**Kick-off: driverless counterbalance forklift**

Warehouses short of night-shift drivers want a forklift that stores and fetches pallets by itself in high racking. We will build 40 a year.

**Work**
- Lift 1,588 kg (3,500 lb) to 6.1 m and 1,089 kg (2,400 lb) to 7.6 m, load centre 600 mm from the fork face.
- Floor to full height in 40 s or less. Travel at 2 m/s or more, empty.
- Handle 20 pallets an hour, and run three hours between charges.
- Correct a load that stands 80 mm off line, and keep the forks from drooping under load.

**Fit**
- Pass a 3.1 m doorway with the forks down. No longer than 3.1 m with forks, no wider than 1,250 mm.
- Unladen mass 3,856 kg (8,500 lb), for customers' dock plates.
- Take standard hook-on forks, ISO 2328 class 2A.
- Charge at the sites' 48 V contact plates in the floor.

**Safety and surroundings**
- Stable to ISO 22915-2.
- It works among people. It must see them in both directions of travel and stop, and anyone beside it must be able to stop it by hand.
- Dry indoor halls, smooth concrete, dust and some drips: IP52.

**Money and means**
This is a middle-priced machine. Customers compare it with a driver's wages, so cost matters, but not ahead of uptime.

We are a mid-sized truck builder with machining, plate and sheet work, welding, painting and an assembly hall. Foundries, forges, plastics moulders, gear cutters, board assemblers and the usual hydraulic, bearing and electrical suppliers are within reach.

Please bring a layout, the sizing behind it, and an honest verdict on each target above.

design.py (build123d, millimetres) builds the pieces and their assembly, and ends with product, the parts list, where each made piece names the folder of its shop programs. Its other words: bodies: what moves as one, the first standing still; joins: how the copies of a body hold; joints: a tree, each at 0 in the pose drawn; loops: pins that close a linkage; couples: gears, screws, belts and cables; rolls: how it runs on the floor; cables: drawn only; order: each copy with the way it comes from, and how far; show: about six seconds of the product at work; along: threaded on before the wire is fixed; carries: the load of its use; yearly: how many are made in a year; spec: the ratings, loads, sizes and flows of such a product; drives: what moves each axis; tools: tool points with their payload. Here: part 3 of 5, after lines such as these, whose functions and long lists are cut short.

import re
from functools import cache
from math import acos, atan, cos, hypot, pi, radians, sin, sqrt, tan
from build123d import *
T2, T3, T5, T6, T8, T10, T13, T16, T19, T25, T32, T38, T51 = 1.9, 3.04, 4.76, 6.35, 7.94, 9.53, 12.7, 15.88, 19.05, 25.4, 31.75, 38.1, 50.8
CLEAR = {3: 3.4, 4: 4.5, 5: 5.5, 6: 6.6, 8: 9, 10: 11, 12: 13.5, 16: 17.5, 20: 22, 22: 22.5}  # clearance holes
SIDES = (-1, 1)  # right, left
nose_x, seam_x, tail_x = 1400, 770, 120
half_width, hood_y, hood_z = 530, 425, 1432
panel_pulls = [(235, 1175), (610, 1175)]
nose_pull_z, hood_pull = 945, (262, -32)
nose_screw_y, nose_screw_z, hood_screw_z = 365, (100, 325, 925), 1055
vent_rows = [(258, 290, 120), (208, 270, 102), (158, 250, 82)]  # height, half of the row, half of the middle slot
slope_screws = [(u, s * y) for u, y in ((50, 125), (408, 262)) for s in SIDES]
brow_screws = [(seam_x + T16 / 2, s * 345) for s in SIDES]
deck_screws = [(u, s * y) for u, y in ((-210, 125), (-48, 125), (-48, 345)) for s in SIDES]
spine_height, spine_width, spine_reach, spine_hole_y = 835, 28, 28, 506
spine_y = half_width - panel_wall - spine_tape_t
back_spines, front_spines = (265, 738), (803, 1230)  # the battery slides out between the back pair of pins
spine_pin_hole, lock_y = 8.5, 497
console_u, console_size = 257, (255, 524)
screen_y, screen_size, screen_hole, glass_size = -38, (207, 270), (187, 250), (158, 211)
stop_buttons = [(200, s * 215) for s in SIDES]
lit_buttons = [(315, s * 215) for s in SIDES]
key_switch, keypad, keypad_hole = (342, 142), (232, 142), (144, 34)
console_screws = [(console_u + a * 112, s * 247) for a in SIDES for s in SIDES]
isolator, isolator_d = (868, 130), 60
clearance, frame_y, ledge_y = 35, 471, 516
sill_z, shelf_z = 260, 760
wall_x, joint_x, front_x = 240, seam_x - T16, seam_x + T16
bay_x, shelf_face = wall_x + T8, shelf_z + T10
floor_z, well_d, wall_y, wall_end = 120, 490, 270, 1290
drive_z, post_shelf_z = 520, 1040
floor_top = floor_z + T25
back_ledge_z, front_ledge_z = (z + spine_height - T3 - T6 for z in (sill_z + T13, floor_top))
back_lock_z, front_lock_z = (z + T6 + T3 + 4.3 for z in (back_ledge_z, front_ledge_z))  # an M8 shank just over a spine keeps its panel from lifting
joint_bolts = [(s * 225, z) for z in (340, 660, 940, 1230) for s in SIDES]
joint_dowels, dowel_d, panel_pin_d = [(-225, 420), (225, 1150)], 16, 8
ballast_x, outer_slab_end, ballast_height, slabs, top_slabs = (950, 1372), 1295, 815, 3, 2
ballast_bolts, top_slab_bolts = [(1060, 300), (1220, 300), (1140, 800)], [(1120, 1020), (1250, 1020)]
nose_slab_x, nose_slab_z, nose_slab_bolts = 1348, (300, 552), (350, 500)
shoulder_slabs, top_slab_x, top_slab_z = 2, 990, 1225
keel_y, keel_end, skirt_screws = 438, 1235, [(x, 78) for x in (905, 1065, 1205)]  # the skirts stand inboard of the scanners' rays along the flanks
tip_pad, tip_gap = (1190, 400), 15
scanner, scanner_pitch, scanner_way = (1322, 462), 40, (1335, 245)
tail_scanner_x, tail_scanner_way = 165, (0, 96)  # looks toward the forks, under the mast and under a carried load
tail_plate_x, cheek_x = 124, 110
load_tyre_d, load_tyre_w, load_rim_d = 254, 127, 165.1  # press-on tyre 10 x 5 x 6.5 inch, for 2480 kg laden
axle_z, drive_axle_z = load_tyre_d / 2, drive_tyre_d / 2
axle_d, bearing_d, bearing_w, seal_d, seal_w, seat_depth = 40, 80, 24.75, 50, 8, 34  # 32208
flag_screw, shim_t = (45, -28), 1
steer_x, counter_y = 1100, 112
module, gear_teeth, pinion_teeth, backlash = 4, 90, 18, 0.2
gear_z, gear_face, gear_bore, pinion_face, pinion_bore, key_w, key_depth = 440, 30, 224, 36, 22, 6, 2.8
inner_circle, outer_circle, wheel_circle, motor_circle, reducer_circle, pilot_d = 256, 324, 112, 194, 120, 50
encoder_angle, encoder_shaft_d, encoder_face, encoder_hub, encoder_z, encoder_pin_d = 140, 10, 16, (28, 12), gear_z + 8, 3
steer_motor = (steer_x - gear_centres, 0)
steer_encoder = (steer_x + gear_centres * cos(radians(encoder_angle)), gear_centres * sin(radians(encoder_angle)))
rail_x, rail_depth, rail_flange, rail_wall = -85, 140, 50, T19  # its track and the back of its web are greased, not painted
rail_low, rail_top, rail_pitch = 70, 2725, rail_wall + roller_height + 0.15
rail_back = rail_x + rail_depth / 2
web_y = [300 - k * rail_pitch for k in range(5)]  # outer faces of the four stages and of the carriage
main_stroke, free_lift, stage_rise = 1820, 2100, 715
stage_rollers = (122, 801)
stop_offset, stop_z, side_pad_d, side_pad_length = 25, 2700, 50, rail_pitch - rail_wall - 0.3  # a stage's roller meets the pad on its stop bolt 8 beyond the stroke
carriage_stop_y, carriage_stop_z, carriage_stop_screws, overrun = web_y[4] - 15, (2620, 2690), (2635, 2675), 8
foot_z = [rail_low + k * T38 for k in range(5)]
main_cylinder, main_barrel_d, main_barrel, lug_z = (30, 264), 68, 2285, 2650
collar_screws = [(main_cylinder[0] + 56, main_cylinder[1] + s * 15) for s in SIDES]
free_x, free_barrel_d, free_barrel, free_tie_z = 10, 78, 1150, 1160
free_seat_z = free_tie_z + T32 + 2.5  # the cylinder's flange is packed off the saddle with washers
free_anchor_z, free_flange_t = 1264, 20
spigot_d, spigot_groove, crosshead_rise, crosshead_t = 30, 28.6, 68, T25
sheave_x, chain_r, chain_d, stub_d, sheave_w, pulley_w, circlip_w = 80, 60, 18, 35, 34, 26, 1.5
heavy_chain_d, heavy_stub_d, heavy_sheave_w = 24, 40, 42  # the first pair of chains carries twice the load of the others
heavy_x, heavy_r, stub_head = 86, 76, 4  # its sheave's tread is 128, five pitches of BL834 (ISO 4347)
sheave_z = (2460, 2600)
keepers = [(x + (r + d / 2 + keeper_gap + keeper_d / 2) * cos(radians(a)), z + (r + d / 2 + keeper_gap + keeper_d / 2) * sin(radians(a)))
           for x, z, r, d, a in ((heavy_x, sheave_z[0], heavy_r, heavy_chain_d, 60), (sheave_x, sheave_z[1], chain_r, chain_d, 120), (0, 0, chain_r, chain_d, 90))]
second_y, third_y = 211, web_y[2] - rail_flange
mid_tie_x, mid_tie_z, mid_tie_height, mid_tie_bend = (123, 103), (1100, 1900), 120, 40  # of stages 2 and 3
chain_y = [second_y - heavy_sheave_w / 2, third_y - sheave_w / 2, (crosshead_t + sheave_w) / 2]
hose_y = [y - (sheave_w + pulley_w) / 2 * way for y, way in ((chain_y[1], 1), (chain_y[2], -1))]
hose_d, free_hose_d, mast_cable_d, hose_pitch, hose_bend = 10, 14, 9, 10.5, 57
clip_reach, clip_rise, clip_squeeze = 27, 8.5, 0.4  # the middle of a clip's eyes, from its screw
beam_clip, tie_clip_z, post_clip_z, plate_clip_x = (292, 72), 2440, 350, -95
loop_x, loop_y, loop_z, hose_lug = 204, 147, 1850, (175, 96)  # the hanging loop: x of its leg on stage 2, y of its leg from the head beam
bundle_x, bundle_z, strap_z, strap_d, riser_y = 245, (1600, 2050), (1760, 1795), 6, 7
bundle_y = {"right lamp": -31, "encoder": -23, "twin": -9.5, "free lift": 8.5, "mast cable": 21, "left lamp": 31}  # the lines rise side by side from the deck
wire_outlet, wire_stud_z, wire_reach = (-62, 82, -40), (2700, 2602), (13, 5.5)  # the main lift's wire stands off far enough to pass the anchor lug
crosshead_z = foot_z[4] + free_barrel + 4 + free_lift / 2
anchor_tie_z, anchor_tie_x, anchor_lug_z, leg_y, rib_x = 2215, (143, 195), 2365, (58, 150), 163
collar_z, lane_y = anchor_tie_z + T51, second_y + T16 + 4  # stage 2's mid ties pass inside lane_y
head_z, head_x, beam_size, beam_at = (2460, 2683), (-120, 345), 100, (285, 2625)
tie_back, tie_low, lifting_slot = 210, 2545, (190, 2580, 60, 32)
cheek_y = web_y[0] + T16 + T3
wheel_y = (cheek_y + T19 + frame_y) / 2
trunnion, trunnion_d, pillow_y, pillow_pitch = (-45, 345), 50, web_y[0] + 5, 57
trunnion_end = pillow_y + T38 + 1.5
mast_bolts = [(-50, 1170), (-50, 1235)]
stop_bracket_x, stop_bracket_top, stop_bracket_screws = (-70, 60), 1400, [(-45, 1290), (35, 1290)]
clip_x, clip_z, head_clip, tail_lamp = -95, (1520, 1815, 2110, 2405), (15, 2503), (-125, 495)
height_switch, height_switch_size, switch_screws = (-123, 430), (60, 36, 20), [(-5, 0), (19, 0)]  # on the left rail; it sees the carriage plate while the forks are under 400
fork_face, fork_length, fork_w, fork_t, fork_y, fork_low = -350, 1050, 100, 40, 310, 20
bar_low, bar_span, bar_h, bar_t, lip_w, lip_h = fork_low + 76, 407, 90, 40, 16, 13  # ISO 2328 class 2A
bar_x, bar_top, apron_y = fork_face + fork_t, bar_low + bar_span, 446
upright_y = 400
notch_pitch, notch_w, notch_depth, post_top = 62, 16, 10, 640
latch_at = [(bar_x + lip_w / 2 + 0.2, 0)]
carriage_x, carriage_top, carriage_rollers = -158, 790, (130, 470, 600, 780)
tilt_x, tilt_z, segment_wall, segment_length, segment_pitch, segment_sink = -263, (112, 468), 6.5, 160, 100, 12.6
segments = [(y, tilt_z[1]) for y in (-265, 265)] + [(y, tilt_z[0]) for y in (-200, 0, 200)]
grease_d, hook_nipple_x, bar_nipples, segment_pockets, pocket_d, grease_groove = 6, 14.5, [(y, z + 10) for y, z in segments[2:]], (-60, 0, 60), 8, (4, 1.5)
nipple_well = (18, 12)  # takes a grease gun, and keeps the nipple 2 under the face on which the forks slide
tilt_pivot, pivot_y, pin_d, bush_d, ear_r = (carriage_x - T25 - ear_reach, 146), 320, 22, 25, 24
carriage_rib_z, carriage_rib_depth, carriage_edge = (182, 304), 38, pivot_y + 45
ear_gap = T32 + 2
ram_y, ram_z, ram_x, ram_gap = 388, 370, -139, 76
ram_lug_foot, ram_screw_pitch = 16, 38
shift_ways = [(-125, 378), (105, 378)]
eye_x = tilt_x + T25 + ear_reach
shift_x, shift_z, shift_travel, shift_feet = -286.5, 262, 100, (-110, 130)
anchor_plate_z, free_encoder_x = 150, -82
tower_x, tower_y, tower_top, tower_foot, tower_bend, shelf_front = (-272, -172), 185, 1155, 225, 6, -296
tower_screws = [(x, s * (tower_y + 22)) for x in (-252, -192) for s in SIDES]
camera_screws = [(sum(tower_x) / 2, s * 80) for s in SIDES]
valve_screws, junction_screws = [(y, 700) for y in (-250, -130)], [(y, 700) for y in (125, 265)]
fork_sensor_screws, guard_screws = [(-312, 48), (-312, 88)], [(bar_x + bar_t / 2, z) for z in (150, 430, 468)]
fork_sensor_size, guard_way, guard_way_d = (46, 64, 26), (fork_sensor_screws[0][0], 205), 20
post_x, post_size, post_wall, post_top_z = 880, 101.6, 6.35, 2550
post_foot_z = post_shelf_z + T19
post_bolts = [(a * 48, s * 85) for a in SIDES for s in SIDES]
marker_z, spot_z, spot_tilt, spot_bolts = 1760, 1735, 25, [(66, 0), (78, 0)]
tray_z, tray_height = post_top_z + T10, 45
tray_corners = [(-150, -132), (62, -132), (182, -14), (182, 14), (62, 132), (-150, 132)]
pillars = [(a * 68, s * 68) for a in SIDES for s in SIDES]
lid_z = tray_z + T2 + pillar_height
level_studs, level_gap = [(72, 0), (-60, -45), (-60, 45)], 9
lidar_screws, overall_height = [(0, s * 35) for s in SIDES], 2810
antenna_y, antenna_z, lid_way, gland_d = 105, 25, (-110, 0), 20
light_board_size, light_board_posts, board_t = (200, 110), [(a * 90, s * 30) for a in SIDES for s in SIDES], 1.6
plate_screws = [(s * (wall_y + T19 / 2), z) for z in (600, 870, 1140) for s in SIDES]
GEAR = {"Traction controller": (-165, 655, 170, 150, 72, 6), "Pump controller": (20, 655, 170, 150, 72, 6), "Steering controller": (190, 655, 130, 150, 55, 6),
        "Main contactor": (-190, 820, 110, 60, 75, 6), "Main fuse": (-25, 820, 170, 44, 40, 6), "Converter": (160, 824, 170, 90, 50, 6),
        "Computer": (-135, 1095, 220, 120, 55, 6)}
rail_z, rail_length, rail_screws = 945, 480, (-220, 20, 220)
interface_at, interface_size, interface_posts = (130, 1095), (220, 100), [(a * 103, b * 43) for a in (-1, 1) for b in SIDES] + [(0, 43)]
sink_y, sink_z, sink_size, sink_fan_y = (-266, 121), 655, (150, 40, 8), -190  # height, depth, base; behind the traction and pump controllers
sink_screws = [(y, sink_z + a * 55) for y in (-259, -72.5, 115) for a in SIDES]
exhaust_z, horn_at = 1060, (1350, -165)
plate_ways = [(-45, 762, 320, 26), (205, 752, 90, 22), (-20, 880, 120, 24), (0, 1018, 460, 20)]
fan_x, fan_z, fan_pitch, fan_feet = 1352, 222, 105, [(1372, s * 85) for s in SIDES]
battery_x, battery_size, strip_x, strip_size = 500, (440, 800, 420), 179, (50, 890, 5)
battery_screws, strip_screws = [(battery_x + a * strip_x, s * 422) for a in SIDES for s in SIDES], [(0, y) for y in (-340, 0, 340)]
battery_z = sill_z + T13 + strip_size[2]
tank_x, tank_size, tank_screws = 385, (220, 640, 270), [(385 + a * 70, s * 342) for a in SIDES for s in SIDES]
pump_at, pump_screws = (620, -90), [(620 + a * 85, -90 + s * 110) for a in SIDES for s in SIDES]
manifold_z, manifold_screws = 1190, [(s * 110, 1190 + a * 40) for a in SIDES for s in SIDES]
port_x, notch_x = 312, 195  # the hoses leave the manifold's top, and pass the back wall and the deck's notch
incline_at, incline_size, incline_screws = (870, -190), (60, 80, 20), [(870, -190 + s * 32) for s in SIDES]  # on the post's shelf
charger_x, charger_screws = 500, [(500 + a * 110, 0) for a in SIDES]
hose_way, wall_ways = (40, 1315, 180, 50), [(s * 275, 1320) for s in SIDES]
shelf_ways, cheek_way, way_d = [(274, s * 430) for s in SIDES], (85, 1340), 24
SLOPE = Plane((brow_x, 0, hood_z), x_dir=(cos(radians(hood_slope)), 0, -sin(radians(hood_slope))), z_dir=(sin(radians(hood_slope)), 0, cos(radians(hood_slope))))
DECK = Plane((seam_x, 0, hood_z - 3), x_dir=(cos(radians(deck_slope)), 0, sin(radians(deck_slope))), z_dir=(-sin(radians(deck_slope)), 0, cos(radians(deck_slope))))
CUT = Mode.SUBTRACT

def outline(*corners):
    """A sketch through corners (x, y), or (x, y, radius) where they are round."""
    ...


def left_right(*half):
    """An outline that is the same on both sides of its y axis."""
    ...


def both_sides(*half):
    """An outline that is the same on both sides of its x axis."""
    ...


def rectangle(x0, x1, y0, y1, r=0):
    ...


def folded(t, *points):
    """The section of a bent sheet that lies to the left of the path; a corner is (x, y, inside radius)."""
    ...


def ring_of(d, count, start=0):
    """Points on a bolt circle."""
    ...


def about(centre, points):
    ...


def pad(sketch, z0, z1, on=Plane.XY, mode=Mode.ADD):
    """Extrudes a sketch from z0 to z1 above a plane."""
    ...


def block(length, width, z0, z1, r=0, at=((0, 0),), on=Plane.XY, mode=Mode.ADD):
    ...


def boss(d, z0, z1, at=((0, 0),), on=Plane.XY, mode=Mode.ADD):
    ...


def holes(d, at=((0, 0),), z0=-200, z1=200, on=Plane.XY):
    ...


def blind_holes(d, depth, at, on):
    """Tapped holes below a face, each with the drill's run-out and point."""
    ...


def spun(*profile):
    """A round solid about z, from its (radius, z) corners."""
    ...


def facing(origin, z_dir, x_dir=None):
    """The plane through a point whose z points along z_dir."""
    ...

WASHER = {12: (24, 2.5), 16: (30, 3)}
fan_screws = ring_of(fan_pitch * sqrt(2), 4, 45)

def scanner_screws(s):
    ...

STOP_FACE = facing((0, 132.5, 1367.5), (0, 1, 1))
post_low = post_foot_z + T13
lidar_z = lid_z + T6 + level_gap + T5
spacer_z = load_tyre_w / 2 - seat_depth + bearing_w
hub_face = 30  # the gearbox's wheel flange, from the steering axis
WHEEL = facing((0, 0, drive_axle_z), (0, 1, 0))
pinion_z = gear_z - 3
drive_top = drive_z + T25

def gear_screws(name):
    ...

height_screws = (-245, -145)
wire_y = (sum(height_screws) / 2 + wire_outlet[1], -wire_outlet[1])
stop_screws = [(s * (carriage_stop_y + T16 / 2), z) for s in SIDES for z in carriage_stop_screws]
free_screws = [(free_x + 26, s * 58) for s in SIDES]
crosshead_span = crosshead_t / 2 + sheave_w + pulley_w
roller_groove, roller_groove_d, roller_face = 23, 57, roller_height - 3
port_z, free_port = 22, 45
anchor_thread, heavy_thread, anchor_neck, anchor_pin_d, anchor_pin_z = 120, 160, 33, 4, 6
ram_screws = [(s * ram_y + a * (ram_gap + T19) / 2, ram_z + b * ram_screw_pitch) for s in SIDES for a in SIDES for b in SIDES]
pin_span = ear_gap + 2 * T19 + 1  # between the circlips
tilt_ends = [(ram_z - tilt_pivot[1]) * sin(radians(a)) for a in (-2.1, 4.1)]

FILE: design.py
def make_tilt_barrel():
    """Its trunnions lie along y through the origin, and the rod leaves toward +z."""
    with BuildPart() as p:
        piston = -18
        add(spun((0, -66), (32.5, -66, 4), (32.5, 22), (10.05, 22), (10.05, piston - tilt_ends[0] + 16), (27.5, piston - tilt_ends[0] + 16), (27.5, piston - tilt_ends[1]), (0, piston - tilt_ends[1])))
        for s in SIDES:
            boss(28, s * 28.5, s * (ram_gap / 2 - 0.3), on=Plane.XZ)
            boss(pin_d - 0.04, s * 30, s * (ram_gap / 2 + 20), on=Plane.XZ)
        block(20, 36, -62, -24, 3, [(37, 0)])
    return p.part


def make_tilt_rod():
    with BuildPart() as p:
        reach = ram_x - eye_x
        add(spun((0, -18), (27.45, -18), (27.45, -2), (10, -2), (10, reach - 12), (0, reach - 12)))
        boss(42, -T32 / 2, T32 / 2, [(0, reach)], Plane.XZ)
        holes(bush_d, [(0, reach)], on=Plane.XZ)
    return p.part


shift_screws = [(y, shift_z + a * 34) for y in shift_feet for a in SIDES]


def make_tilt_plate():
    with BuildPart() as p:
        wing = ram_y + ear_gap / 2 + T19 + 12
        pad(left_right((wing - 30, tilt_z[0]), (wing - 30, 290), (wing, 315), (wing, 425), (wing - 30, tilt_z[1])), 0, T25)
        holes(way_d, shift_ways)
        holes(10, shift_screws)
        for y, z in segments:
            blind_holes(5, 12, [(y + a * segment_pitch / 2, 0) for a in SIDES], facing((0, z, T25 / 2), (0, 1 if z > 300 else -1, 0)))
    return p.part


segment_slot = T25 + 0.4


def make_bearing_segment():
    """It sits over the tilt plate's edge, which is z = 0. Its groove and pockets hold the grease from the apron's nipples."""
    with BuildPart() as p:
        block(T25 + 2 * segment_wall, segment_length, -20, segment_wall)
        block(segment_slot, segment_length, -20, 0, mode=CUT)
        block(2 * T25, grease_groove[0], segment_wall - grease_groove[1], segment_wall, mode=CUT)
        holes(pocket_d, [(y, -10) for y in segment_pockets], on=Plane.YZ)
        with Locations(Plane.XY.offset(segment_wall)), GridLocations(1, segment_pitch, 1, 2):
            CounterSinkHole(CLEAR[5] / 2, segment_sink / 2, segment_wall, 90)
    return p.part


def fork_bar(notches, ends):
    """ISO 2328 class 2; it lies along x with its front on y = 0 and its lip up to z = 0."""
    with BuildPart() as p:
        block(2 * apron_y, bar_t, -bar_h, 0, at=[(0, bar_t / 2)])
        pad(rectangle(-apron_y, apron_y, lip_w, bar_t), -lip_h, 0, mode=CUT)
        for s in SIDES:
            blind_holes(12, 24, [(x - bar_x, s * z) for x, z in ends], facing((s * apron_y, 0, 0), (s, 0, 0)))
        if notches:
            block(notch_w, 2 * bar_t, -notch_depth, 0, at=[(x, 0) for x in notches], mode=CUT)
    return p.part


lip_notches = [k * notch_pitch for k in range(-6, 7)]
hook_screws = [(s * 22, bar_t - 11) for s in SIDES]


def make_upper_bar():
    return fork_bar(lip_notches, [(x, z - bar_top) for x, z in guard_screws[1:]])


def make_lower_bar():
    with BuildPart() as p:
        add(fork_bar([], [(x, bar_low - z) for x, z in guard_screws[:1]]))
        blind_holes(10, 22, hook_screws, Plane.XY.offset(-lip_h))
        for d, depth in ((grease_d, bar_t), nipple_well):
            holes(d, [(y, bar_low - z) for y, z in bar_nipples], -depth, 0, Plane.XZ)
    return p.part


def make_apron_upright():
    with BuildPart() as p:
        pad(rectangle(bar_x + 2, bar_x + bar_t, bar_low + bar_h, bar_top - bar_h), 0, T32)
        holes(CLEAR[12], [(shift_x, shift_z)])
    return p.part


guard_x = fork_face + 10


def make_guard_post():
    with BuildPart() as p:
        pad(outline((guard_x, 30, 6), (-280, 30, 6), (bar_x + bar_t, 80), (bar_x + bar_t, bar_top), (-285, 540), (-285, post_top, 8), (guard_x, post_top, 8)), 0, T19)
        holes(6, fork_sensor_screws)
        holes(guard_way_d, [guard_way])
        holes(CLEAR[12], guard_screws)
    return p.part


def make_guard_rail():
    with BuildPart() as p:
        pad(rectangle(-apron_y, apron_y, post_top - 48, post_top - 10), 0, T13)
    return p.part

hook_wall, hook_reach, lower_hook_step = 10, 50, bar_t - 1  # the step stands back, so that only the bar bears on the segments
lower_hook_back, lower_hook_floor = bar_t + hook_reach - hook_wall, bar_low - tilt_z[0] + segment_wall + 2


def make_upper_hook():
    """An angle that hangs the apron over the bearing segments."""
    with BuildPart() as p:
        pad(outline((0, 0), (hook_reach, 0), (hook_reach, hook_wall), (hook_wall, hook_wall), (hook_wall, 36), (0, 36)), 1 - apron_y, apron_y - 1)
        holes(grease_d, [(hook_nipple_x, y) for y, _ in segments[:2]], on=Plane.XZ)
    return p.part


def make_lower_hook():
    """Screwed under the lower bar, in that bar's own measures."""
    with BuildPart() as p:
        back, under = lower_hook_back, lower_hook_floor
        pad(outline((lip_w + 2, -lip_h), (lip_w + 2, 4), (back + 12, 4), (back + 12, -30), (back, -30), (back, under), (lower_hook_step, under), (lower_hook_step, -lip_h)), -38, 38, Plane.YZ)
        holes(CLEAR[10], hook_screws)
    return p.part


def make_shift_barrel():
    """Lies along z; its feet stand on the tilt plate, toward +x."""
    with BuildPart() as p:
        add(spun((0, -135), (23, -135), (23, 155), (10.05, 155), (10.05, shift_travel + 25), (20, shift_travel + 25), (20, -shift_travel), (0, -shift_travel)))
        for y in shift_feet:
            pad(rectangle(tilt_x - shift_x - 12, tilt_x - shift_x, -46, 46), y - 13, y + 13)
        holes(40, z0=-shift_travel, z1=shift_travel + 25)
        holes(CLEAR[10], [(a * 34, y) for y in shift_feet for a in SIDES], 0, 40, Plane.YZ)
    return p.part


def make_shift_rod():
    with BuildPart() as p:
        add(spun((0, 0), (19.95, 0), (19.95, 25), (10, 25), (10, upright_y), (6, upright_y), (6, upright_y - 26), (0, upright_y - 26)))
    return p.part


def make_fork():
    with BuildPart() as p:
        tip, top = fork_face - fork_length, fork_low + fork_t
        pad(outline((tip, top), (tip, top - 10), (tip + 550, fork_low), (bar_x, fork_low, 30), (bar_x, bar_top + 52), (fork_face, bar_top + 52, 12), (fork_face, top, 22)), -fork_w / 2, fork_w / 2, Plane.XZ)
        for z, way, play in ((bar_top, 1, 0), (bar_low, -1, 0.5)):
            lip = bar_x + lip_w + 0.5
            pad(outline((bar_x, z + way * play), (lip, z + way * play), (lip, z - way * 9), (lip + 12, z - way * 9), (lip + 12, z + way * 18), (bar_x, z + way * 40)), -fork_w / 2, fork_w / 2, Plane.XZ)
        pad(both_sides((tip, 22, 18), (tip + 70, fork_w / 2, 60), (0, fork_w / 2)), 0, 700, mode=Mode.INTERSECT)
        holes(notch_w, latch_at, bar_top - 1, bar_top + 60)
    return p.part


def make_fork_latch():
    """A pin that is screwed down through the fork's hook into a notch of the upper bar."""
    with BuildPart() as p:
        boss(notch_w - 0.2, bar_top - 9, bar_top, latch_at)
        boss(notch_w, bar_top, bar_top + 52, latch_at)
        boss(24, bar_top + 52, bar_top + 68, latch_at)
    return p.part


shelf_top = carriage_top + T10


def make_camera_tower():
    with BuildPart() as p:
        half = [(tower_foot, shelf_top + T5), (tower_y, shelf_top + T5, tower_bend), (tower_y, tower_top, tower_bend)]
        pad(folded(T5, *half, *[(-y, *rest) for y, *rest in half[::-1]]), *tower_x, Plane.YZ)
        holes(CLEAR[8], tower_screws, shelf_top - 5, shelf_top + 10)
        holes(CLEAR[6], camera_screws, tower_top - 10, tower_top + 5)
    return p.part


def make_pallet_camera():
    """Hangs under z = 0 and looks along -x."""
    with BuildPart() as p:
        block(76, 276, -190, 0, 6)
        boss(44, -48, -38, [(s * 70, -100) for s in SIDES], Plane.YZ)
        block(4, 200, -130, -40, at=[(40, 0)])
        boss(16, 42, 50, [(k * 50, -110) for k in (-1, 0, 1)], Plane.YZ)
        holes(6, [(0, y) for _, y in camera_screws], -14, 0)
    return p.part


def make_fork_sensor():
    """Looks along -x through its window, and has its socket on top, toward +y; it is screwed on by either side."""
    with BuildPart() as p:
        length, height, t = fork_sensor_size
        block(length, height, 0, t, 5)
        block(36, 16, -length / 2, 1 - length / 2, 4, [(0, t / 2)], Plane.YZ, CUT)
        boss(14, -height / 2 - 10, -height / 2, [(0, t / 2)], Plane.XZ)
        holes(CLEAR[6], [(0, s * 20) for s in SIDES])
    return p.part


def make_junction_box():
    with BuildPart() as p:
        block(160, 60, 0, 4, 5)
        block(118, 110, 0, 52, 8)
        holes(CLEAR[6], [(s * 70, 0) for s in SIDES])
    return p.part


# ---------------------------------------------------------------- Where each copy stands; of a pair, the right one comes first
X, Y, Z = Vector(1, 0, 0), Vector(0, 1, 0), Vector(0, 0, 1)
RISE = [Pos(0, 0, k * stage_rise) for k in range(4)] + [Pos(0, 0, 3 * stage_rise + free_lift)]  # the four stages and the carriage
CAR = RISE[4]


def at(point, z_dir=Z, x_dir=None):
    return facing(point, tuple(z_dir), x_dir).location


def level(z):
    return [Pos(0, 0, z)]


def across(x):
    return [Plane.YZ.offset(x).location]


def sides(y, t, centre=(0, 0)):
    """An upright plate on each side, from y outward."""
    return [Plane.XZ.offset(d).location * Pos(*centre) for d in (y, -y - t)]


def flat_pair(z, t):
    """A level plate on each side; the right one is turned over."""
    return [Pos(0, 0, z + t) * Rot(180, 0, 0), Pos(0, 0, z)]


def outward(y, points, way=1):
    """Places on both sides whose axes point outward, or inward."""
    return [at((x, s * y, z), Y * s * way, (-s * way, 0, 0)) for s in SIDES for x, z in points]


def on(frames, points=((0, 0),), z=0, under=False):
    """Places at height z over each of frames; under turns them over."""
    return [f * Pos(x, y, z) * Rot(180 * under, 0, 0) for f in (frames if isinstance(frames, list) else [frames]) for x, y in points]


def raised(k, places):
    return [RISE[k] * place for place in places]


def ears(x, y0s, t, z, way):
    return raised(4, [at((x, y + t, z), -Y, (0, 0, -way)) for y in y0s])


def forked(y, gap, t):
    return [s * y + d for s in SIDES for d in (-gap / 2 - t, gap / 2)]


O = Pos(0, 0, 0)
STEER, POST, HEAD = Pos(steer_x, 0, 0), Pos(post_x, 0, 0), Pos(post_x, 0, tray_z)
MOTOR, REDUCER = Pos(steer_x, 0, gear_z), Pos(*steer_motor, drive_top)
ENCODER = Pos(*steer_encoder, drive_top) * Rot(0, 0, encoder_angle)
MESH = Rot(0, 0, 180 / pinion_teeth)
NOSE, PLATE = Plane.YZ.offset(nose_x).location, Plane.YZ.offset(wall_end + T6).location
CONSOLE = SLOPE.location * Pos(0, 0, T3 - T2)
FAN = at((fan_x + T3, 0, fan_z), X)
SPOT_FOOT = Pos(post_x + post_size / 2, 0, spot_z)
CAR_FRONT = CAR * at((carriage_x - T25, 0, 0), -X, (0, -1, 0))
LOWER_BAR = CAR * at((bar_x, 0, bar_low), -Z, (0, 1, 0))
SHIFT = CAR * at((shift_x, 0, shift_z), Y)
wheels = outward(wheel_y, [(0, axle_z)])
wheel_sides = [w * Rot(turn, 0, 0) for w in wheels for turn in (0, 180)]
stop_brackets = [Pos(sum(stop_bracket_x) / 2, s * (cheek_y + T19), 0) * Rot(0, 0, 90 - 90 * s) for s in SIDES]
console_buttons = on(CONSOLE, [*stop_buttons, *lit_buttons, key_switch])
mast_buttons = [b * STOP_FACE.location for b in stop_brackets]
spines = [Pos(x, s * spine_y, z) * Rot(0, 0, 90 - 90 * s) for s in SIDES for xs, z in ((back_spines, sill_z + T13), (front_spines, floor_top)) for x in xs]
spine_hole = [(0, spine_hole_y - spine_y)]
antennas = [HEAD * at((tray_corners[0][0], s * antenna_y, antenna_z), -X, (0, -1, 0)) for s in SIDES]
rollers = [r for k in range(1, 5) for r in raised(k, outward(web_y[k], [(rail_x, z) for z in (carriage_rollers if k == 4 else stage_rollers)]))]
cheek_faces = (second_y + T25, third_y + T19)
stubs = [raised(k + 1, outward(cheek_faces[k], [(x, sheave_z[k])], -1)) for k, x in enumerate((heavy_x, sheave_x))]
crosshead = raised(3, outward(crosshead_t / 2, [(free_x, crosshead_z + crosshead_rise)]))
sheaves = on(stubs[0], z=T25) + on(stubs[1], z=T19) + crosshead
# Chain anchors: stage, x, y, the face under the lock nut, and the plate's thickness where a tension nut lies under it. The others are screwed in.
anchor_seats = [(0, heavy_x + heavy_r, chain_y[0], anchor_tie_z + T51, T51), (1, sheave_x + chain_r, chain_y[1], anchor_lug_z + T19, T19),
                (2, heavy_x - heavy_r, chain_y[0], foot_z[3], 0), (3, sheave_x - chain_r, chain_y[1], foot_z[4], 0),
                (3, free_x + chain_r, chain_y[2], free_anchor_z + free_flange_t, free_flange_t), (4, free_x - chain_r, chain_y[2], anchor_plate_z + T25, 0)]
anchor_depth, anchor_reach = 19, 30
lock_nuts = [RISE[k] * Pos(x, s * y, z) for k, x, y, z, _ in anchor_seats for s in SIDES]
anchor_tips = [RISE[k] * Pos(x, s * y, z - (t + anchor_reach if t else anchor_depth)) for k, x, y, z, t in anchor_seats for s in SIDES]
tension_nuts = [RISE[k] * Pos(x, s * y, z - t) for k, x, y, z, t in anchor_seats if t for s in SIDES]
main_cylinders = [Pos(main_cylinder[0], s * main_cylinder[1], foot_z[1]) for s in SIDES]
collar_seats = [Pos(x, s * y, collar_z + T13) for s in SIDES for x, y in collar_screws]
FREE = RISE[3] * Pos(free_x, 0, foot_z[4])
rams = [CAR * at((ram_x, s * ram_y, ram_z), -X, (0, 0, 1)) for s in SIDES]
tilt_pins = [CAR * at((x, s * (y - pin_span / 2 - 4), z), Y * s) for x, y, z in ((tilt_pivot[0], pivot_y, tilt_pivot[1]), (eye_x, ram_y, ram_z)) for s in SIDES]
segment_places = [CAR * at((tilt_x + T25 / 2, y, z), Z if z > 300 else -Z) for y, z in segments]
sensor_at = (fork_sensor_screws[0][0], fork_sensor_screws[0][1] + 20)
fork_sensors = [CAR * at((sensor_at[0], y, sensor_at[1]), -Y) for y in (-apron_y - T19, apron_y + T19 + fork_sensor_size[2])]  # both face the forks' tips
forks = [CAR * Pos(0, s * fork_y, 0) for s in SIDES]
clips = [at((clip_x, s * web_y[0], z), Y * s) for s in SIDES for z in clip_z] + [at((head_clip[0], s * (web_y[0] + T25), head_clip[1] + clip_reach), Y * s, (0, 0, 1)) for s in SIDES]
stop_bolts = [place for k in range(3) for place in raised(k, outward(web_y[k], [(rail_x + stop_offset * (-1) ** k, stop_z)]))]
pulleys = on(sheaves[2:], z=sheave_w)
SWITCH = outward(web_y[0], [height_switch])[1]
wire_encoders = [Pos(beam_at[0], sum(height_screws) / 2, beam_at[1] - beam_size / 2), CAR * Pos(free_encoder_x, 0, anchor_plate_z) * Rot(0, 0, 180)]
MANIFOLD = at((bay_x, 0, manifold_z), X)
gear_places = {name: PLATE * Pos(y, z) for name, (y, z, *_) in GEAR.items()}
board_z = T2 + 45
clip_posts = [RISE[3] * at((sheave_x - chain_r - clip_rise - T10, s * (hose_y[0] - clip_reach), foot_z[4]), X) for s in SIDES]
hose_clips = [*[at((beam_clip[0], s * beam_clip[1], beam_at[1] - beam_size / 2), -Z, (-1, 0, 0)) for s in SIDES],
              *[RISE[1] * at((tie_back - T19, s * (hose_y[0] - clip_reach), tie_clip_z), -X, (0, -s, 0)) for s in SIDES],
              *[post * Pos(0, post_clip_z, T10) * Rot(0, 0, 90 + 90 * s) for post, s in zip(clip_posts, SIDES)],
              *[CAR * at((plate_clip_x, s * (hose_y[1] - clip_reach), anchor_plate_z + T25), Z, (0, -s, 0)) for s in SIDES]]
wire_studs = [RISE[1] * at((tie_back, wire_y[0], wire_stud_z[0]), X), RISE[3] * at((rail_back, wire_y[1], wire_stud_z[1]), -X)]
SINK = Plane.YZ.offset(wall_end).location
fans = [FAN, at((wall_end - sink_size[1], sink_fan_y, sink_z), -X), at((wall_x, 0, exhaust_z), -X)]  # inlet, heat sink, outlet
strips = [Pos(battery_x + a * strip_x, 0, sill_z + T13) for a in SIDES]
TRIMS = dict(zip(("Power trim", "Steering trim", "Supply trim", "Signal trim"), plate_ways))

PLACES = {
    "Sill": sides(frame_y, T19), "Cheek": sides(cheek_y, T19), "Fender": flat_pair(sill_z, T25),
    "Tail plate": [at((tail_plate_x + T6, 0, 0), -X, (0, -1, 0)), *across(tail_plate_x)],
    "Back wall": across(wall_x), "Scanner bracket": level(floor_z), "Slide strip": strips, "Back floor": level(clearance), "Battery shelf": level(sill_z), "Pump shelf": level(shelf_z),
    "Back ledge": flat_pair(back_ledge_z, T6), "Deck frame": on(DECK.location, z=-T2 - T6), "Back joint plate": across(joint_x),
    "Front joint plate": across(seam_x), "Front floor": level(floor_z), "Side wall": sides(wall_y, T19), "Drive plate": level(drive_z),
    "Post shelf": level(post_shelf_z), "Console frame": on(SLOPE.location, z=-T2 - T6), "Front ledge": flat_pair(front_ledge_z, T6),
    "Nose post": on(NOSE, [(s * nose_screw_y, 0) for s in SIDES], -T2 - T10), "Keel": sides(keel_y, T19), "Skirt": sides(keel_y + T19, T6),
    "Ballast slab": [place for k in range(slabs) for place in sides(wall_y + T19 + k * T51, T51)], "Outer slab": sides(wall_y + T19 + slabs * T51, T51),
    "Top slab": [place for k in range(top_slabs) for place in sides(wall_y + T19 + k * T51, T51)], "Nose slab": across(nose_slab_x - T51 / 2),
    "Shoulder slab": [place for k in range(top_slabs, top_slabs + shoulder_slabs) for place in sides(wall_y + T19 + k * T51, T51)],
    "Tip pad": [Pos(tip_pad[0], s * tip_pad[1], tip_gap) for s in SIDES], "Pillow block": sides(pillow_y, T38, trunnion), "Stop bracket": stop_brackets,
    # Covers and console
    "Hood": [O], "Hood cheek": sides(hood_y - T2, T2), "Deck": [DECK.location], "Nose panel": [NOSE],
    "Front panel right": outward(half_width, [(0, 0)])[:1], "Front panel left": outward(half_width, [(0, 0)])[1:],
    "Back panel right": outward(half_width, [(0, 0)])[:1], "Back panel left": outward(half_width, [(0, 0)])[1:],
    "Panel spine": spines, "Spine tape": spines, "White pull": outward(half_width, panel_pulls),
    "Grey pull": [NOSE * Pos(0, nose_pull_z), *[SLOPE.location * place for place in outward(hood_y, [hood_pull])]],
    "Screen plate": on(CONSOLE, z=-T3), "Console seal": on(CONSOLE, z=-T3), "Touchscreen": on(CONSOLE, [(console_u, screen_y)]), "Screen glass": on(CONSOLE, [(console_u, screen_y)]),
    "Keypad": on(CONSOLE, [keypad]), "Keypad keys": on(CONSOLE, [keypad]),
    "Stop button": console_buttons[:2] + mast_buttons, "Stop head": console_buttons[:2] + mast_buttons,
    "Lit button": console_buttons[2:4], "Button cap": console_buttons[2:4], "Key switch": console_buttons[4:], "Key knob": console_buttons[4:],
    "Button nut": on(console_buttons + mast_buttons, z=-T3, under=True),
    "Isolator": [Pos(*isolator, hood_z)], "Isolator knob": [Pos(*isolator, hood_z)], "Isolator nut": on(O, [isolator], hood_z - T2, True),
    # Post
    "Post": [POST], "Post seal": [POST], "Post foot": on(POST, z=post_foot_z), "Post cap": on(POST, z=post_top_z), "Head tray": [HEAD], "Head pillar": on(HEAD, pillars, T2),
    "Light spacer": on(HEAD, light_board_posts, T2), "Light board": on(HEAD, z=board_z), "Light band": on(HEAD, z=tray_height), "Band gasket": on(HEAD, z=tray_height + T19), "Head lid": on(POST, z=lid_z),
    "Levelling spacer": on(POST, level_studs, lid_z + T6), "Levelling plate": on(POST, z=lidar_z - T5), "Lidar": on(POST, z=lidar_z), "Lidar window": on(POST, z=lidar_z),
    "Antenna": antennas, "Marker lamp": outward(post_size / 2, [(post_x, marker_z)]), "Spot bracket": [SPOT_FOOT], "Spot lamp": [SPOT_FOOT], "Spot lens": [SPOT_FOOT],
    # Wheels and drive
    "Load tyre": wheels, "Wheel hub": wheels, "Bearing cup": on(wheel_sides, z=spacer_z - bearing_w), "Bearing cone": on(wheel_sides, z=spacer_z - bearing_w),
    "Wheel seal": on(wheel_sides, z=load_tyre_w / 2 - seal_w), "Wheel spacer": on(wheel_sides, z=spacer_z), "Wheel shim": on(wheel_sides, z=frame_y - wheel_y - shim_t),
    "Wheel axle": outward(frame_y + T19, [(0, axle_z)]), "Axle flag": sides(frame_y + T19, T6, (0, axle_z)),
    "Drive tyre": [STEER * WHEEL.location], "Drive rim": [STEER * WHEEL.location], "Gearbox case": [STEER], "Gearbox output": [STEER],
    "Gearbox countershaft": [STEER * Pos(0, counter_y)], "Gearbox input": [STEER],
    "Traction stator": [MOTOR], "Traction rotor": [MOTOR], "Traction brake": [MOTOR], "Traction encoder": [MOTOR],
    "Steering gear": [MOTOR], "Slewing inner": on(MOTOR, z=gear_face), "Slewing outer": on(MOTOR, z=gear_face),
    "Steering reducer": [REDUCER], "Steering output": [REDUCER * MESH], "Steering sun": [REDUCER], "Steering stator": [REDUCER], "Steering rotor": [REDUCER],
    "Steering pinion": [Pos(*steer_motor, pinion_z) * MESH], "Pinion washer": [Pos(*steer_motor, pinion_z - 3)],
    "Steering encoder": [ENCODER], "Encoder shaft": [Pos(*steer_encoder, drive_top) * MESH], "Encoder pinion": [Pos(*steer_encoder, encoder_z) * MESH],
    "Encoder pin": [Pos(*steer_encoder, encoder_z - encoder_hub[1] / 2) * MESH * at((0, 0, 0), X)],
    # Electrics and hydraulics
    "Electrical plate": across(wall_end), **{name: [place] for name, place in gear_places.items()}, "Top hat rail": on(PLATE, [(0, rail_z)]),
    "Safety controller": on(PLATE, [(-115, rail_z)]), "Safety relay": on(PLATE, [(10, rail_z)]), "Heat sink": [SINK], "Horn": [Pos(*horn_at, floor_top)], "Network switch": on(PLATE, [(70, rail_z)]), "Terminal block": on(PLATE, [(155, rail_z)]),
    "Interface spacer": on(PLATE, about(interface_at, interface_posts)), "Interface board": on(PLATE, [interface_at], 10),
    "Lid gland": on(POST, [lid_way], lid_z + T6), "Gland nut": on(POST, [lid_way], lid_z, True), "Post grommet": [SPOT_FOOT * at((0, 0, 80), X)],
    "Wall grommet": [at((wall_x, y, z), -X) for y, z in wall_ways], "Shelf grommet": on(O, shelf_ways, sill_z + T13), "Scanner grommet": [at((wall_x, *tail_scanner_way), -X)],
    "Cheek grommet": outward(cheek_y + T19, [cheek_way]), "Guard grommet": raised(4, outward(apron_y + T19, [guard_way])),
    "Plate grommet": on(O, [(scanner_way[0], s * scanner_way[1]) for s in SIDES], floor_top) + [CAR * at((tilt_x, y, z), -X) for y, z in shift_ways],
    "Hose trim": [at((wall_x, *hose_way[:2]), -X)], **{name: on(PLATE, [way[:2]]) for name, way in TRIMS.items()}, "Fan guard": on(FAN, z=25) + on(FAN, z=-T3 - 1.6) + on(fans[1:], z=25),
    "Fan bracket": [Pos(fan_x, 0, floor_top)], "Fan": fans, "Inlet filter": on(NOSE, [(0, vent_rows[1][0])], -T2, True), "Outlet filter": [at((bay_x, 0, exhaust_z), X)],
    "Scanner": [Pos(scanner[0], s * scanner[1], floor_z) * Rot(0, 0, s * 45) for s in SIDES] + [Pos(tail_scanner_x, 0, floor_z) * Rot(0, 0, 180)],
    "Battery": [Pos(battery_x, 0, battery_z)], "Charge collector": [Pos(charger_x, 0, clearance)], "Oil tank": [Pos(tank_x, 0, shelf_face)],
    "Pump motor": [Pos(*pump_at, shelf_face)], "Gear pump": [Pos(*pump_at, shelf_face)], "Manifold": [MANIFOLD], "Inclination sensor": [Pos(*incline_at, post_foot_z)],
    # Mast
    "Outer rail right": [Pos(rail_x, -web_y[0], 0)], "Outer rail left": [Pos(rail_x, web_y[0], 0) * Rot(0, 0, 180)],
    "Stage rail": [RISE[k] * Pos(rail_x, s * web_y[k], 0) * Rot(0, 0, 90 + 90 * s) for k in (1, 2, 3) for s in SIDES],
    "Outer foot": level(foot_z[0]), "Foot gusset": sides(web_y[0], T13), "Mast trunnion": outward(web_y[0], [trunnion]), "Trunnion cap": outward(trunnion_end, [trunnion]),
    "Mast pad": sides(web_y[0], T16), "Mast shim": sides(web_y[0] + T16, T3), "Head plate": sides(web_y[0], T25), "Side pad": on(stop_bolts, z=-rail_wall, under=True),
    "Second mid tie": [RISE[1] * Pos(0, 0, z) for z in mid_tie_z], "Third mid tie": [RISE[2] * Pos(0, 0, z) for z in mid_tie_z],
    "Head beam": [Plane.XZ.location * Pos(*beam_at)], "Anchor tie": level(anchor_tie_z), "Barrel collar": flat_pair(collar_z, T13), "Anchor hanger": sides(web_y[0] + 6, T13),
    "Second foot": raised(1, level(foot_z[1])), "Second cheek": raised(1, sides(second_y, T25)), "Second tie": raised(1, across(tie_back - T19)),
    "Anchor lug": raised(1, flat_pair(anchor_lug_z, T19)), "Anchor rib": raised(1, sides(chain_y[1] - T25 / 2, T25)), "Cylinder lug": raised(1, flat_pair(lug_z, T38)), "Sheave stub": stubs[0],
    "Third foot": raised(2, level(foot_z[2])), "Third cheek": raised(2, sides(third_y, T19)), "Third tie": raised(2, level(rail_top - T38)), "Pulley stub": stubs[1],
    "Inner foot": raised(3, level(foot_z[3])), "Inner tie": raised(3, across(rail_back)), "Cylinder saddle": raised(3, level(free_tie_z)), "Carriage stop": raised(3, sides(carriage_stop_y, T16)),
    "Roller hub": rollers, "Mast roller": rollers, "Roller circlip": on(rollers, z=roller_groove + 0.1), "Sheave inner": sheaves[2:], "Chain sheave": sheaves[2:], "Hose pulley": pulleys[:1] + pulleys[2:], "Mixed pulley": pulleys[1:2],
    "Sheave circlip": on(sheaves[2:], z=sheave_w + pulley_w), "Heavy sheave inner": sheaves[:2], "Heavy sheave": sheaves[:2], "Heavy circlip": on(sheaves[:2], z=heavy_sheave_w),
    "Main barrel": main_cylinders, "Barrel circlip": on(main_cylinders, z=-T38 - 1 - circlip_w - 0.05), "Main rod": raised(1, main_cylinders), "Free barrel": [FREE], "Free rod": [FREE],
    "Port fitting": [place * at((main_barrel_d / 2, 0, port_z), X) for place in main_cylinders], "Port elbow": [FREE * at((free_port, 0, port_z), X)],
    "Crosshead": [RISE[3] * Plane.XZ.offset(-crosshead_t / 2).location * Pos(free_x, crosshead_z + crosshead_rise)],
    "Crosshead axle": [RISE[3] * at((free_x, -crosshead_span - 4.5, crosshead_z + crosshead_rise), Y)],
    "Heavy anchor": anchor_tips[0:2] + anchor_tips[4:6], "Chain anchor": anchor_tips[2:4] + anchor_tips[6:], "Anchor pin": [nut * at((0, 0, anchor_pin_z - anchor_reach), X) for nut in tension_nuts],
    "Cable clip": clips + hose_clips[7:], "Tail lamp": outward(web_y[0], [tail_lamp]), "Wire encoder": wire_encoders, "Long stud": wire_studs[:1], "Wire stud": wire_studs[1:], "Hose clip": hose_clips[::2], "Mixed clip": hose_clips[1:7:2], "Clip post": clip_posts,
    "Height switch": [SWITCH],
    # Carriage
    "Roller plate": raised(4, sides(web_y[4] - T16, T16)), "Carriage plate": raised(4, across(carriage_x - T25)), "Chain plate": raised(4, level(anchor_plate_z)),
    "Carriage shelf": raised(4, level(carriage_top)), "Shelf gusset": raised(4, sides(282, T10)), "Carriage rib": [CAR * Pos(0, 0, z) for z in carriage_rib_z],
    "Pin ear": ears(carriage_x - T25, forked(pivot_y, ear_gap, T19), T19, tilt_pivot[1], -1) + ears(tilt_x + T25, forked(ram_y, ear_gap, T19), T19, ram_z, 1),
    "Ram lug": ears(carriage_x, forked(ram_y, ram_gap, T19), T19, ram_z, 1), "Bush ear": ears(tilt_x + T25, [s * pivot_y - T32 / 2 for s in SIDES], T32, tilt_pivot[1], 1),
    "Tilt plate": raised(4, across(tilt_x)), "Tilt bush": raised(4, outward(pivot_y - 15, [tilt_pivot]) + outward(ram_y - 15, [(eye_x, ram_z)])), "Tilt pin": tilt_pins,
    "Lug bush": [CAR * at((ram_x, s * ram_y + a * ram_gap / 2, ram_z), Y * a) for s in SIDES for a in SIDES],
    "Grease nipple": [CAR * Pos(bar_x + bar_t + hook_reach - hook_nipple_x, y, z + segment_wall + hook_wall) for y, z in segments[:2]] + [CAR * at((bar_x + nipple_well[1], y, z), -X) for y, z in bar_nipples],
    "Tilt circlip": on(tilt_pins, z=2.8) + on(tilt_pins, z=pin_span + 4), "Tilt barrel": rams, "Tilt rod": rams,
    "Bearing segment": segment_places, "Shift barrel": [SHIFT], "Shift rod": [SHIFT],
    "Upper bar": [CAR * at((bar_x, 0, bar_top), Z, (0, -1, 0))], "Lower bar": [LOWER_BAR], "Lower hook": [LOWER_BAR], "Apron upright": raised(4, sides(upright_y, T32)),
    "Upper hook": [CAR * at((bar_x + bar_t + hook_reach, 0, tilt_z[1] + segment_wall + hook_wall), -Y, (-1, 0, 0))],
    "Guard post": raised(4, sides(apron_y, T19)), "Guard rail": raised(4, across(guard_x + 8)), "Fork": forks, "Fork latch": forks, "Fork sensor": fork_sensors,
    "Camera tower": [CAR], "Pallet camera": [CAR * Pos(camera_screws[0][0], 0, tower_top - T5)],
    "Carriage valve": on(CAR_FRONT, [(-(valve_screws[0][0] + valve_screws[1][0]) / 2, valve_screws[0][1])]),
    "Junction box": on(CAR_FRONT, [(-(junction_screws[0][0] + junction_screws[1][0]) / 2, junction_screws[0][1])]),
}

# Screws are class 8.8, and each is set with medium thread lock.
FASTENERS = {
    "Joint bolt": ("ISO4017 M20x55", [at((joint_x, y, z), -X) for y, z in joint_bolts]),
    "Joint nut": ("ISO4032 M20", [at((front_x, y, z), X) for y, z in joint_bolts]),
    "Joint dowel": ("ISO2338 16x30", [at((front_x - 1, y, z), -X) for y, z in joint_dowels]),
    "Ballast bolt": ("ISO4017 M16x220", outward(wall_y + T19 + (slabs + 1) * T51, ballast_bolts)),
    "Top slab bolt": ("ISO4017 M16x220", outward(wall_y + T19 + (top_slabs + shoulder_slabs) * T51, top_slab_bolts)),
    "Nose slab bolt": ("ISO4017 M16x170", outward(wall_y + T19 + slabs * T51, [(nose_slab_x, z) for z in nose_slab_bolts])),
    "Skirt screw": ("ISO7380 M8x20", outward(keel_y + T19 + T6, skirt_screws)),
    "Pad screw": ("ISO4762 M12x60", on(PLACES["Tip pad"], z=floor_z - tip_gap - 40, under=True)),
    "Pillow screw": ("ISO4762 M16x50", on(O, [(trunnion[0] + a * pillow_pitch, s * (pillow_y + T38 / 2)) for s in SIDES for a in SIDES], sill_z + T25 + 30)),
    "Mast bolt": ("ISO4017 M16x40", outward(cheek_y + T19 + WASHER[16][1], mast_bolts)),
    "Mast washer": ("ISO7089 M16", outward(cheek_y + T19, mast_bolts)),
    "Trunnion screw": ("ISO4017 M12x20", outward(trunnion_end + T5, [trunnion])),
    "Bracket screw": ("ISO4762 M8x20", outward(cheek_y + T19 + T3, stop_bracket_screws)),
    "Hood screw": ("ISO7380 M6x12", on(SLOPE.location, slope_screws) + on(O, brow_screws, hood_z) + on(NOSE, [(s * nose_screw_y, hood_screw_z) for s in SIDES])),

    "Deck screw": ("ISO7380 M6x12", on(DECK.location, deck_screws)),
    "Nose screw": ("ISO7380 M6x12", on(NOSE, [(s * nose_screw_y, z) for z in nose_screw_z for s in SIDES])),
    "Console screw": ("ISO7380 M4x10", on(CONSOLE, console_screws)),
    "Panel pin": ("ISO2338 8x20", on(spines, spine_hole, spine_height - T3 - T6) + on(spines, spine_hole, -T6)),
    "Panel screw": ("ISO4762 M8x35", [at((x, s * lock_y, z), -X) for x, z in ((seam_x, front_lock_z), (wall_x, back_lock_z)) for s in SIDES]),
    "Post bolt": ("ISO4762 M12x30", on(POST, post_bolts, post_low)),
    "Spacer screw": ("ISO7380 M3x8", on(HEAD, light_board_posts, 0, True)),
    "Light board screw": ("ISO4762 M3x8", on(HEAD, light_board_posts, board_z + board_t)),
    "Lid screw": ("ISO7380 M6x16", on(POST, pillars, lid_z + T6)),
    "Levelling screw": ("ISO4762 M6x20", on(POST, level_studs, lidar_z)),
    "Lidar screw": ("ISO4762 M5x12", on(POST, lidar_screws, lidar_z - T5, True)),
    "Antenna nut": ("ISO4032 M12", on(antennas, z=-T2, under=True)),
    "Spot screw": ("ISO7380 M6x12", [SPOT_FOOT * at((T5, 0, a * 20), X) for a in SIDES]),
    "Spot bolt": ("ISO4762 M5x16", on(SPOT_FOOT, spot_bolts, -40, True)),
    "Flag screw": ("ISO7380 M10x20", outward(frame_y + T19 + T6, about((0, axle_z), [(0, 0), flag_screw]))),
    "Wheel bolt": ("ISO4017 M12x35", on(STEER * WHEEL.location, ring_of(wheel_circle, 5), hub_face - 20, True)),
    "Inner ring screw": ("ISO4762 M12x90", on(MOTOR, ring_of(inner_circle, 8, 22.5), gear_face + 45)),
    "Outer ring screw": ("ISO4762 M12x50", on(STEER, ring_of(outer_circle, 8, 22.5), drive_top)),
    "Motor screw": ("ISO4762 M8x30", on(MOTOR, ring_of(motor_circle, 4, 45), 14)),
    "Reducer screw": ("ISO4762 M8x30", on(REDUCER, ring_of(reducer_circle, 4, 45), 12)),
    "Pinion screw": ("ISO7380 M8x20", on(PLACES["Pinion washer"], under=True)),
    "Encoder screw": ("ISO4762 M5x16", on(ENCODER, ring_of(78, 2, 90), 5)),
    "Steering pin": ("ISO2338 20x50", on(MOTOR, [(inner_circle / 2, 0)], gear_face + 25)),
    "Sink screw": ("ISO4762 M5x12", on(PLATE, sink_screws)),
    "Plate screw": ("ISO4762 M8x20", on(PLATE, plate_screws)),
    "Equipment screw": ("ISO4762 M6x12", [place for name, unit in gear_places.items() for place in on(unit, gear_screws(name), 6)]),
    "Rail screw": ("ISO7380 M5x8", on(PLATE, [(y, rail_z) for y in rail_screws], 1)),
    "Interface screw": ("ISO4762 M3x6", on(PLATE, about(interface_at, interface_posts), 10 + board_t)),
    "Fan screw": ("ISO4762 M4x35", on(fans, fan_screws, 26.6)),
    "Fan nut": ("ISO4032 M4", on(FAN, fan_screws, -T3 - 1.6, True)),
    "Fan bracket screw": ("ISO4762 M6x16", on(O, fan_feet, floor_top + T3)),
    "Scanner screw": ("ISO4762 M6x35", on(O, scanner_screws(-1) + scanner_screws(1), floor_top)),
    "Tail scanner screw": ("ISO4762 M6x20", on(O, [(tail_scanner_x, s * scanner_pitch / 2) for s in SIDES], floor_z + T10)),
    "Strip screw": ("ISO10642 M5x16", on(strips, strip_screws, strip_size[2] - 0.7)),
    "Battery bolt": ("ISO4017 M10x25", on(O, battery_screws, battery_z + 6)),
    "Collector screw": ("ISO7380 M6x20", on(O, charger_screws, clearance - 12, True)),
    "Tank bolt": ("ISO4017 M10x16", on(O, tank_screws, shelf_face + 6)),
    "Pump bolt": ("ISO4017 M10x20", on(O, pump_screws, shelf_face + 10)),
    "Manifold screw": ("ISO4762 M8x90", [at((bay_x + 78, y, z), X) for y, z in manifold_screws]),
    "Inclination screw": ("ISO4762 M5x30", on(O, incline_screws, post_foot_z + incline_size[2])),
    "Stop bolt": ("ISO4762 M16x40", stop_bolts),
    "Switch screw": ("ISO4762 M5x30", outward(web_y[0] + height_switch_size[2], about(height_switch, switch_screws))[2:]),
    "Carriage stop screw": ("ISO4017 M8x30", [RISE[3] * at((rail_back + T13, y, z), X) for y, z in stop_screws]),
    "Heavy keeper": ("ISO2338 12x60", raised(1, outward(cheek_faces[0], keepers[:1], -1))),
    "Chain keeper": ("ISO2338 12x80", raised(2, outward(cheek_faces[1], keepers[1:2], -1))),
    "Crosshead keeper": ("ISO2338 12x140", [RISE[3] * at((free_x, -70, crosshead_z + crosshead_rise + keepers[2][1]), Y)]),
    "Rod screw": ("ISO4762 M16x65", raised(1, on(main_cylinders, z=lug_z + T38 - foot_z[1]))),
    "Collar bolt": ("ISO4017 M12x35", on(collar_seats, z=WASHER[12][1])),
    "Collar washer": ("ISO7089 M12", collar_seats),
    "Saddle screw": ("ISO4762 M12x45", on(RISE[3], free_screws, free_seat_z + free_flange_t)),
    "Saddle washer": ("ISO7089 M12", on(RISE[3], free_screws, free_tie_z + T32)),
    "Anchor nut": ("ISO4032 M16", lock_nuts),
    "Tension nut": ("ISO4032 M16", on(tension_nuts, under=True)),
    "Clip screw": ("ISO7380 M6x12", on(clips, z=2)),
    "Hose clip screw": ("ISO7380 M6x12", on(hose_clips, z=2)),
    "Ram screw": ("ISO4762 M8x30", [CAR * at((carriage_x + ram_lug_foot, y, z), X) for y, z in ram_screws]),
    "Wire encoder screw": ("ISO4762 M6x16", on(wire_encoders, [(0, s * 50) for s in SIDES], -5, True)),
    "Segment screw": ("ISO10642 M5x16", on(segment_places, [(0, a * segment_pitch / 2) for a in SIDES], segment_wall - 0.7)),
    "Shift screw": ("ISO4762 M10x30", [CAR * at((tilt_x - 12, y, z), -X) for y, z in shift_screws]),
    "Shift rod screw": ("ISO4762 M12x50", [CAR * at((shift_x, upright_y + T32, shift_z), Y)]),
    "Hook screw": ("ISO4762 M10x35", on(LOWER_BAR, hook_screws, 4)),
    "Guard bolt": ("ISO4017 M12x40", raised(4, outward(apron_y + T19, guard_screws))),
    "Sensor screw": ("ISO7380 M6x40", raised(4, outward(apron_y + T19 + fork_sensor_size[2], fork_sensor_screws))),
    "Tower screw": ("ISO4762 M8x16", on(CAR, tower_screws, shelf_top + T5)),
    "Camera screw": ("ISO7380 M6x16", on(CAR, camera_screws, tower_top)),
    "Valve screw": ("ISO4762 M8x70", on(CAR_FRONT, [(-y, z) for y, z in valve_screws], 55)),
    "Junction screw": ("ISO4762 M6x16", on(CAR_FRONT, [(-y, z) for y, z in junction_screws], 4)),
}
PLACES |= {name: places for name, (_, places) in FASTENERS.items()}


def copies(shape, name):
    return [place * shape for place in PLACES[name]]


# ---------------------------------------------------------------- Cables, hoses and chains
def route(body, r, *corners):
    """Points and headings along straight runs between corners, bent to radius r."""
    points = [Vector(c) for c in corners]
    ways = [(b - a).normalized() for a, b in zip(points, points[1:])]
    out = [(points[0], ways[0])]
    for k, (a, b) in enumerate(zip(ways, ways[1:]), 1):
        room = [(points[k] - points[j]).length / (1.02 if j in (0, len(ways)) else 2.04) for j in (k - 1, k + 1)]
        back = min(r * tan(radians(a.get_angle(b)) / 2), *room)
        out += [(points[k] - a * back, a), (points[k] + b * back, b)]
    lift = STAGES.get(body, 0)
    return [[body, [round(v, 1) for v in p + Z * lift], [round(v, 3) for v in way]] for p, way in [*out, (points[-1], ways[-1])]]


def passing(body, point, way):
    return [[body, list(Vector(point) + Z * STAGES.get(body, 0)), list(way)]]


def over(body, x, y, z, r=chain_r):
    """Up the nose side of a sheave and down its fork side."""
    turns = [radians(a) for a in range(0, 181, 45)]
    return [p for a in turns for p in passing(body, (x + r * cos(a), y, z + r * sin(a)), (-sin(a), 0, cos(a)))]


def cable(d, through, finish="black rubber"):
    return {"d": d, "finish": finish, "through": through}


def lead(d, *corners, finish="black rubber", body="frame"):
    return cable(d, route(body, 3.2 * d, *corners), finish)


def signal(y, *corners, to=rail_z + 48):
    """A signal cable that ends at y on the rail's terminals, or on the row above them."""
    return lead(6, *corners, (wall_end - 25, y, 1018), (1330 if to < 1018 else plug_x, y, 1018), (1330 if to < 1018 else plug_x, y, to), finish="grey plastic")


def stud(name, k, count):
    y, z, width, height, depth, _ = GEAR[name]
    return Vector(wall_end + T6 + depth - 5, y + (k - (count - 1) / 2) * (width - 60) / (count - 1), z + height / 2 - 20)


def behind_console(u, y, depth):
    start = (CONSOLE * Pos(u, y, -depth)).position
    return start, start - SLOPE.z_dir * 60


def plug(name, k, count=2):
    y, z, _, height, depth, _ = GEAR[name]
    return Vector(wall_end + T6 + depth - 2, y + (k - (count - 1) / 2) * 34, z + 16 - height / 2)


def link(start, x, *corners):
    """A data lead from a plug on the electrical plate, out to x and on in front of the units."""
    return lead(5, start, (x, start.Y, start.Z), *corners, finish="grey plastic")


def from_below(x, y):
    """The corners by which a lead in the lane at x comes to y on the rail's lower terminals."""
    return (x, y, 872), (1345, y, 872), (1345, y, rail_z - 48)


def from_the_manifold(y):
    """The corners by which a hose leaves its port at y and passes the back wall."""
    return (port_x, y, manifold_z + 60), (port_x, y, hose_way[1]), (notch_x, y, hose_way[1])


def through_the_straps(y, way_y):
    """The corners of a line that rises from the deck's notch at way_y and lies at y in the bundle."""
    return (notch_x, way_y, 1460), *[(bundle_x, y, z) for z in bundle_z]


def up_the_mast(y, in_bundle, bottom):
    """One of four lines from the deck's notch: through the straps, clipped under the head beam, through the hanging loop, clipped to stage 2, and over stage 3's pulley."""
    side, lug = 1 if y > 0 else -1, hose_lug[0] + 3
    x, z, held = beam_clip[0] + clip_reach + abs(y) - hose_y[0], beam_at[1] - beam_size / 2 - clip_rise, tie_back - T19 - clip_rise
    return (route("frame", hose_bend, *bottom, *through_the_straps(in_bundle, bottom[-1][1]), (x, side * riser_y, 2380), (x, side * riser_y, z),
                  (x, side * loop_y, z), (x, side * loop_y, loop_z), (loop_x, y, loop_z), (loop_x, y, loop_z + hose_bend + 3))
            + route("second stage", hose_bend, (loop_x, y, 2245), (loop_x, y, 2290), (lug, y, anchor_lug_z - 15), (lug, y, anchor_lug_z + 25), (held, y, 2425), (held, y, tie_clip_z + 15))
            + over("third stage", sheave_x, y, sheave_z[1]))


def strap(z):
    x, y = (free_hose_d + strap_d) / 2, bundle_y["left lamp"] + (mast_cable_d + strap_d) / 2
    return cable(strap_d, route("frame", x - 1, *[(bundle_x + a * x, b * y, z) for a, b in ((1, 0), (1, 1), (-1, 1), (-1, -1), (1, -1), (1, 0))]), "black plastic")
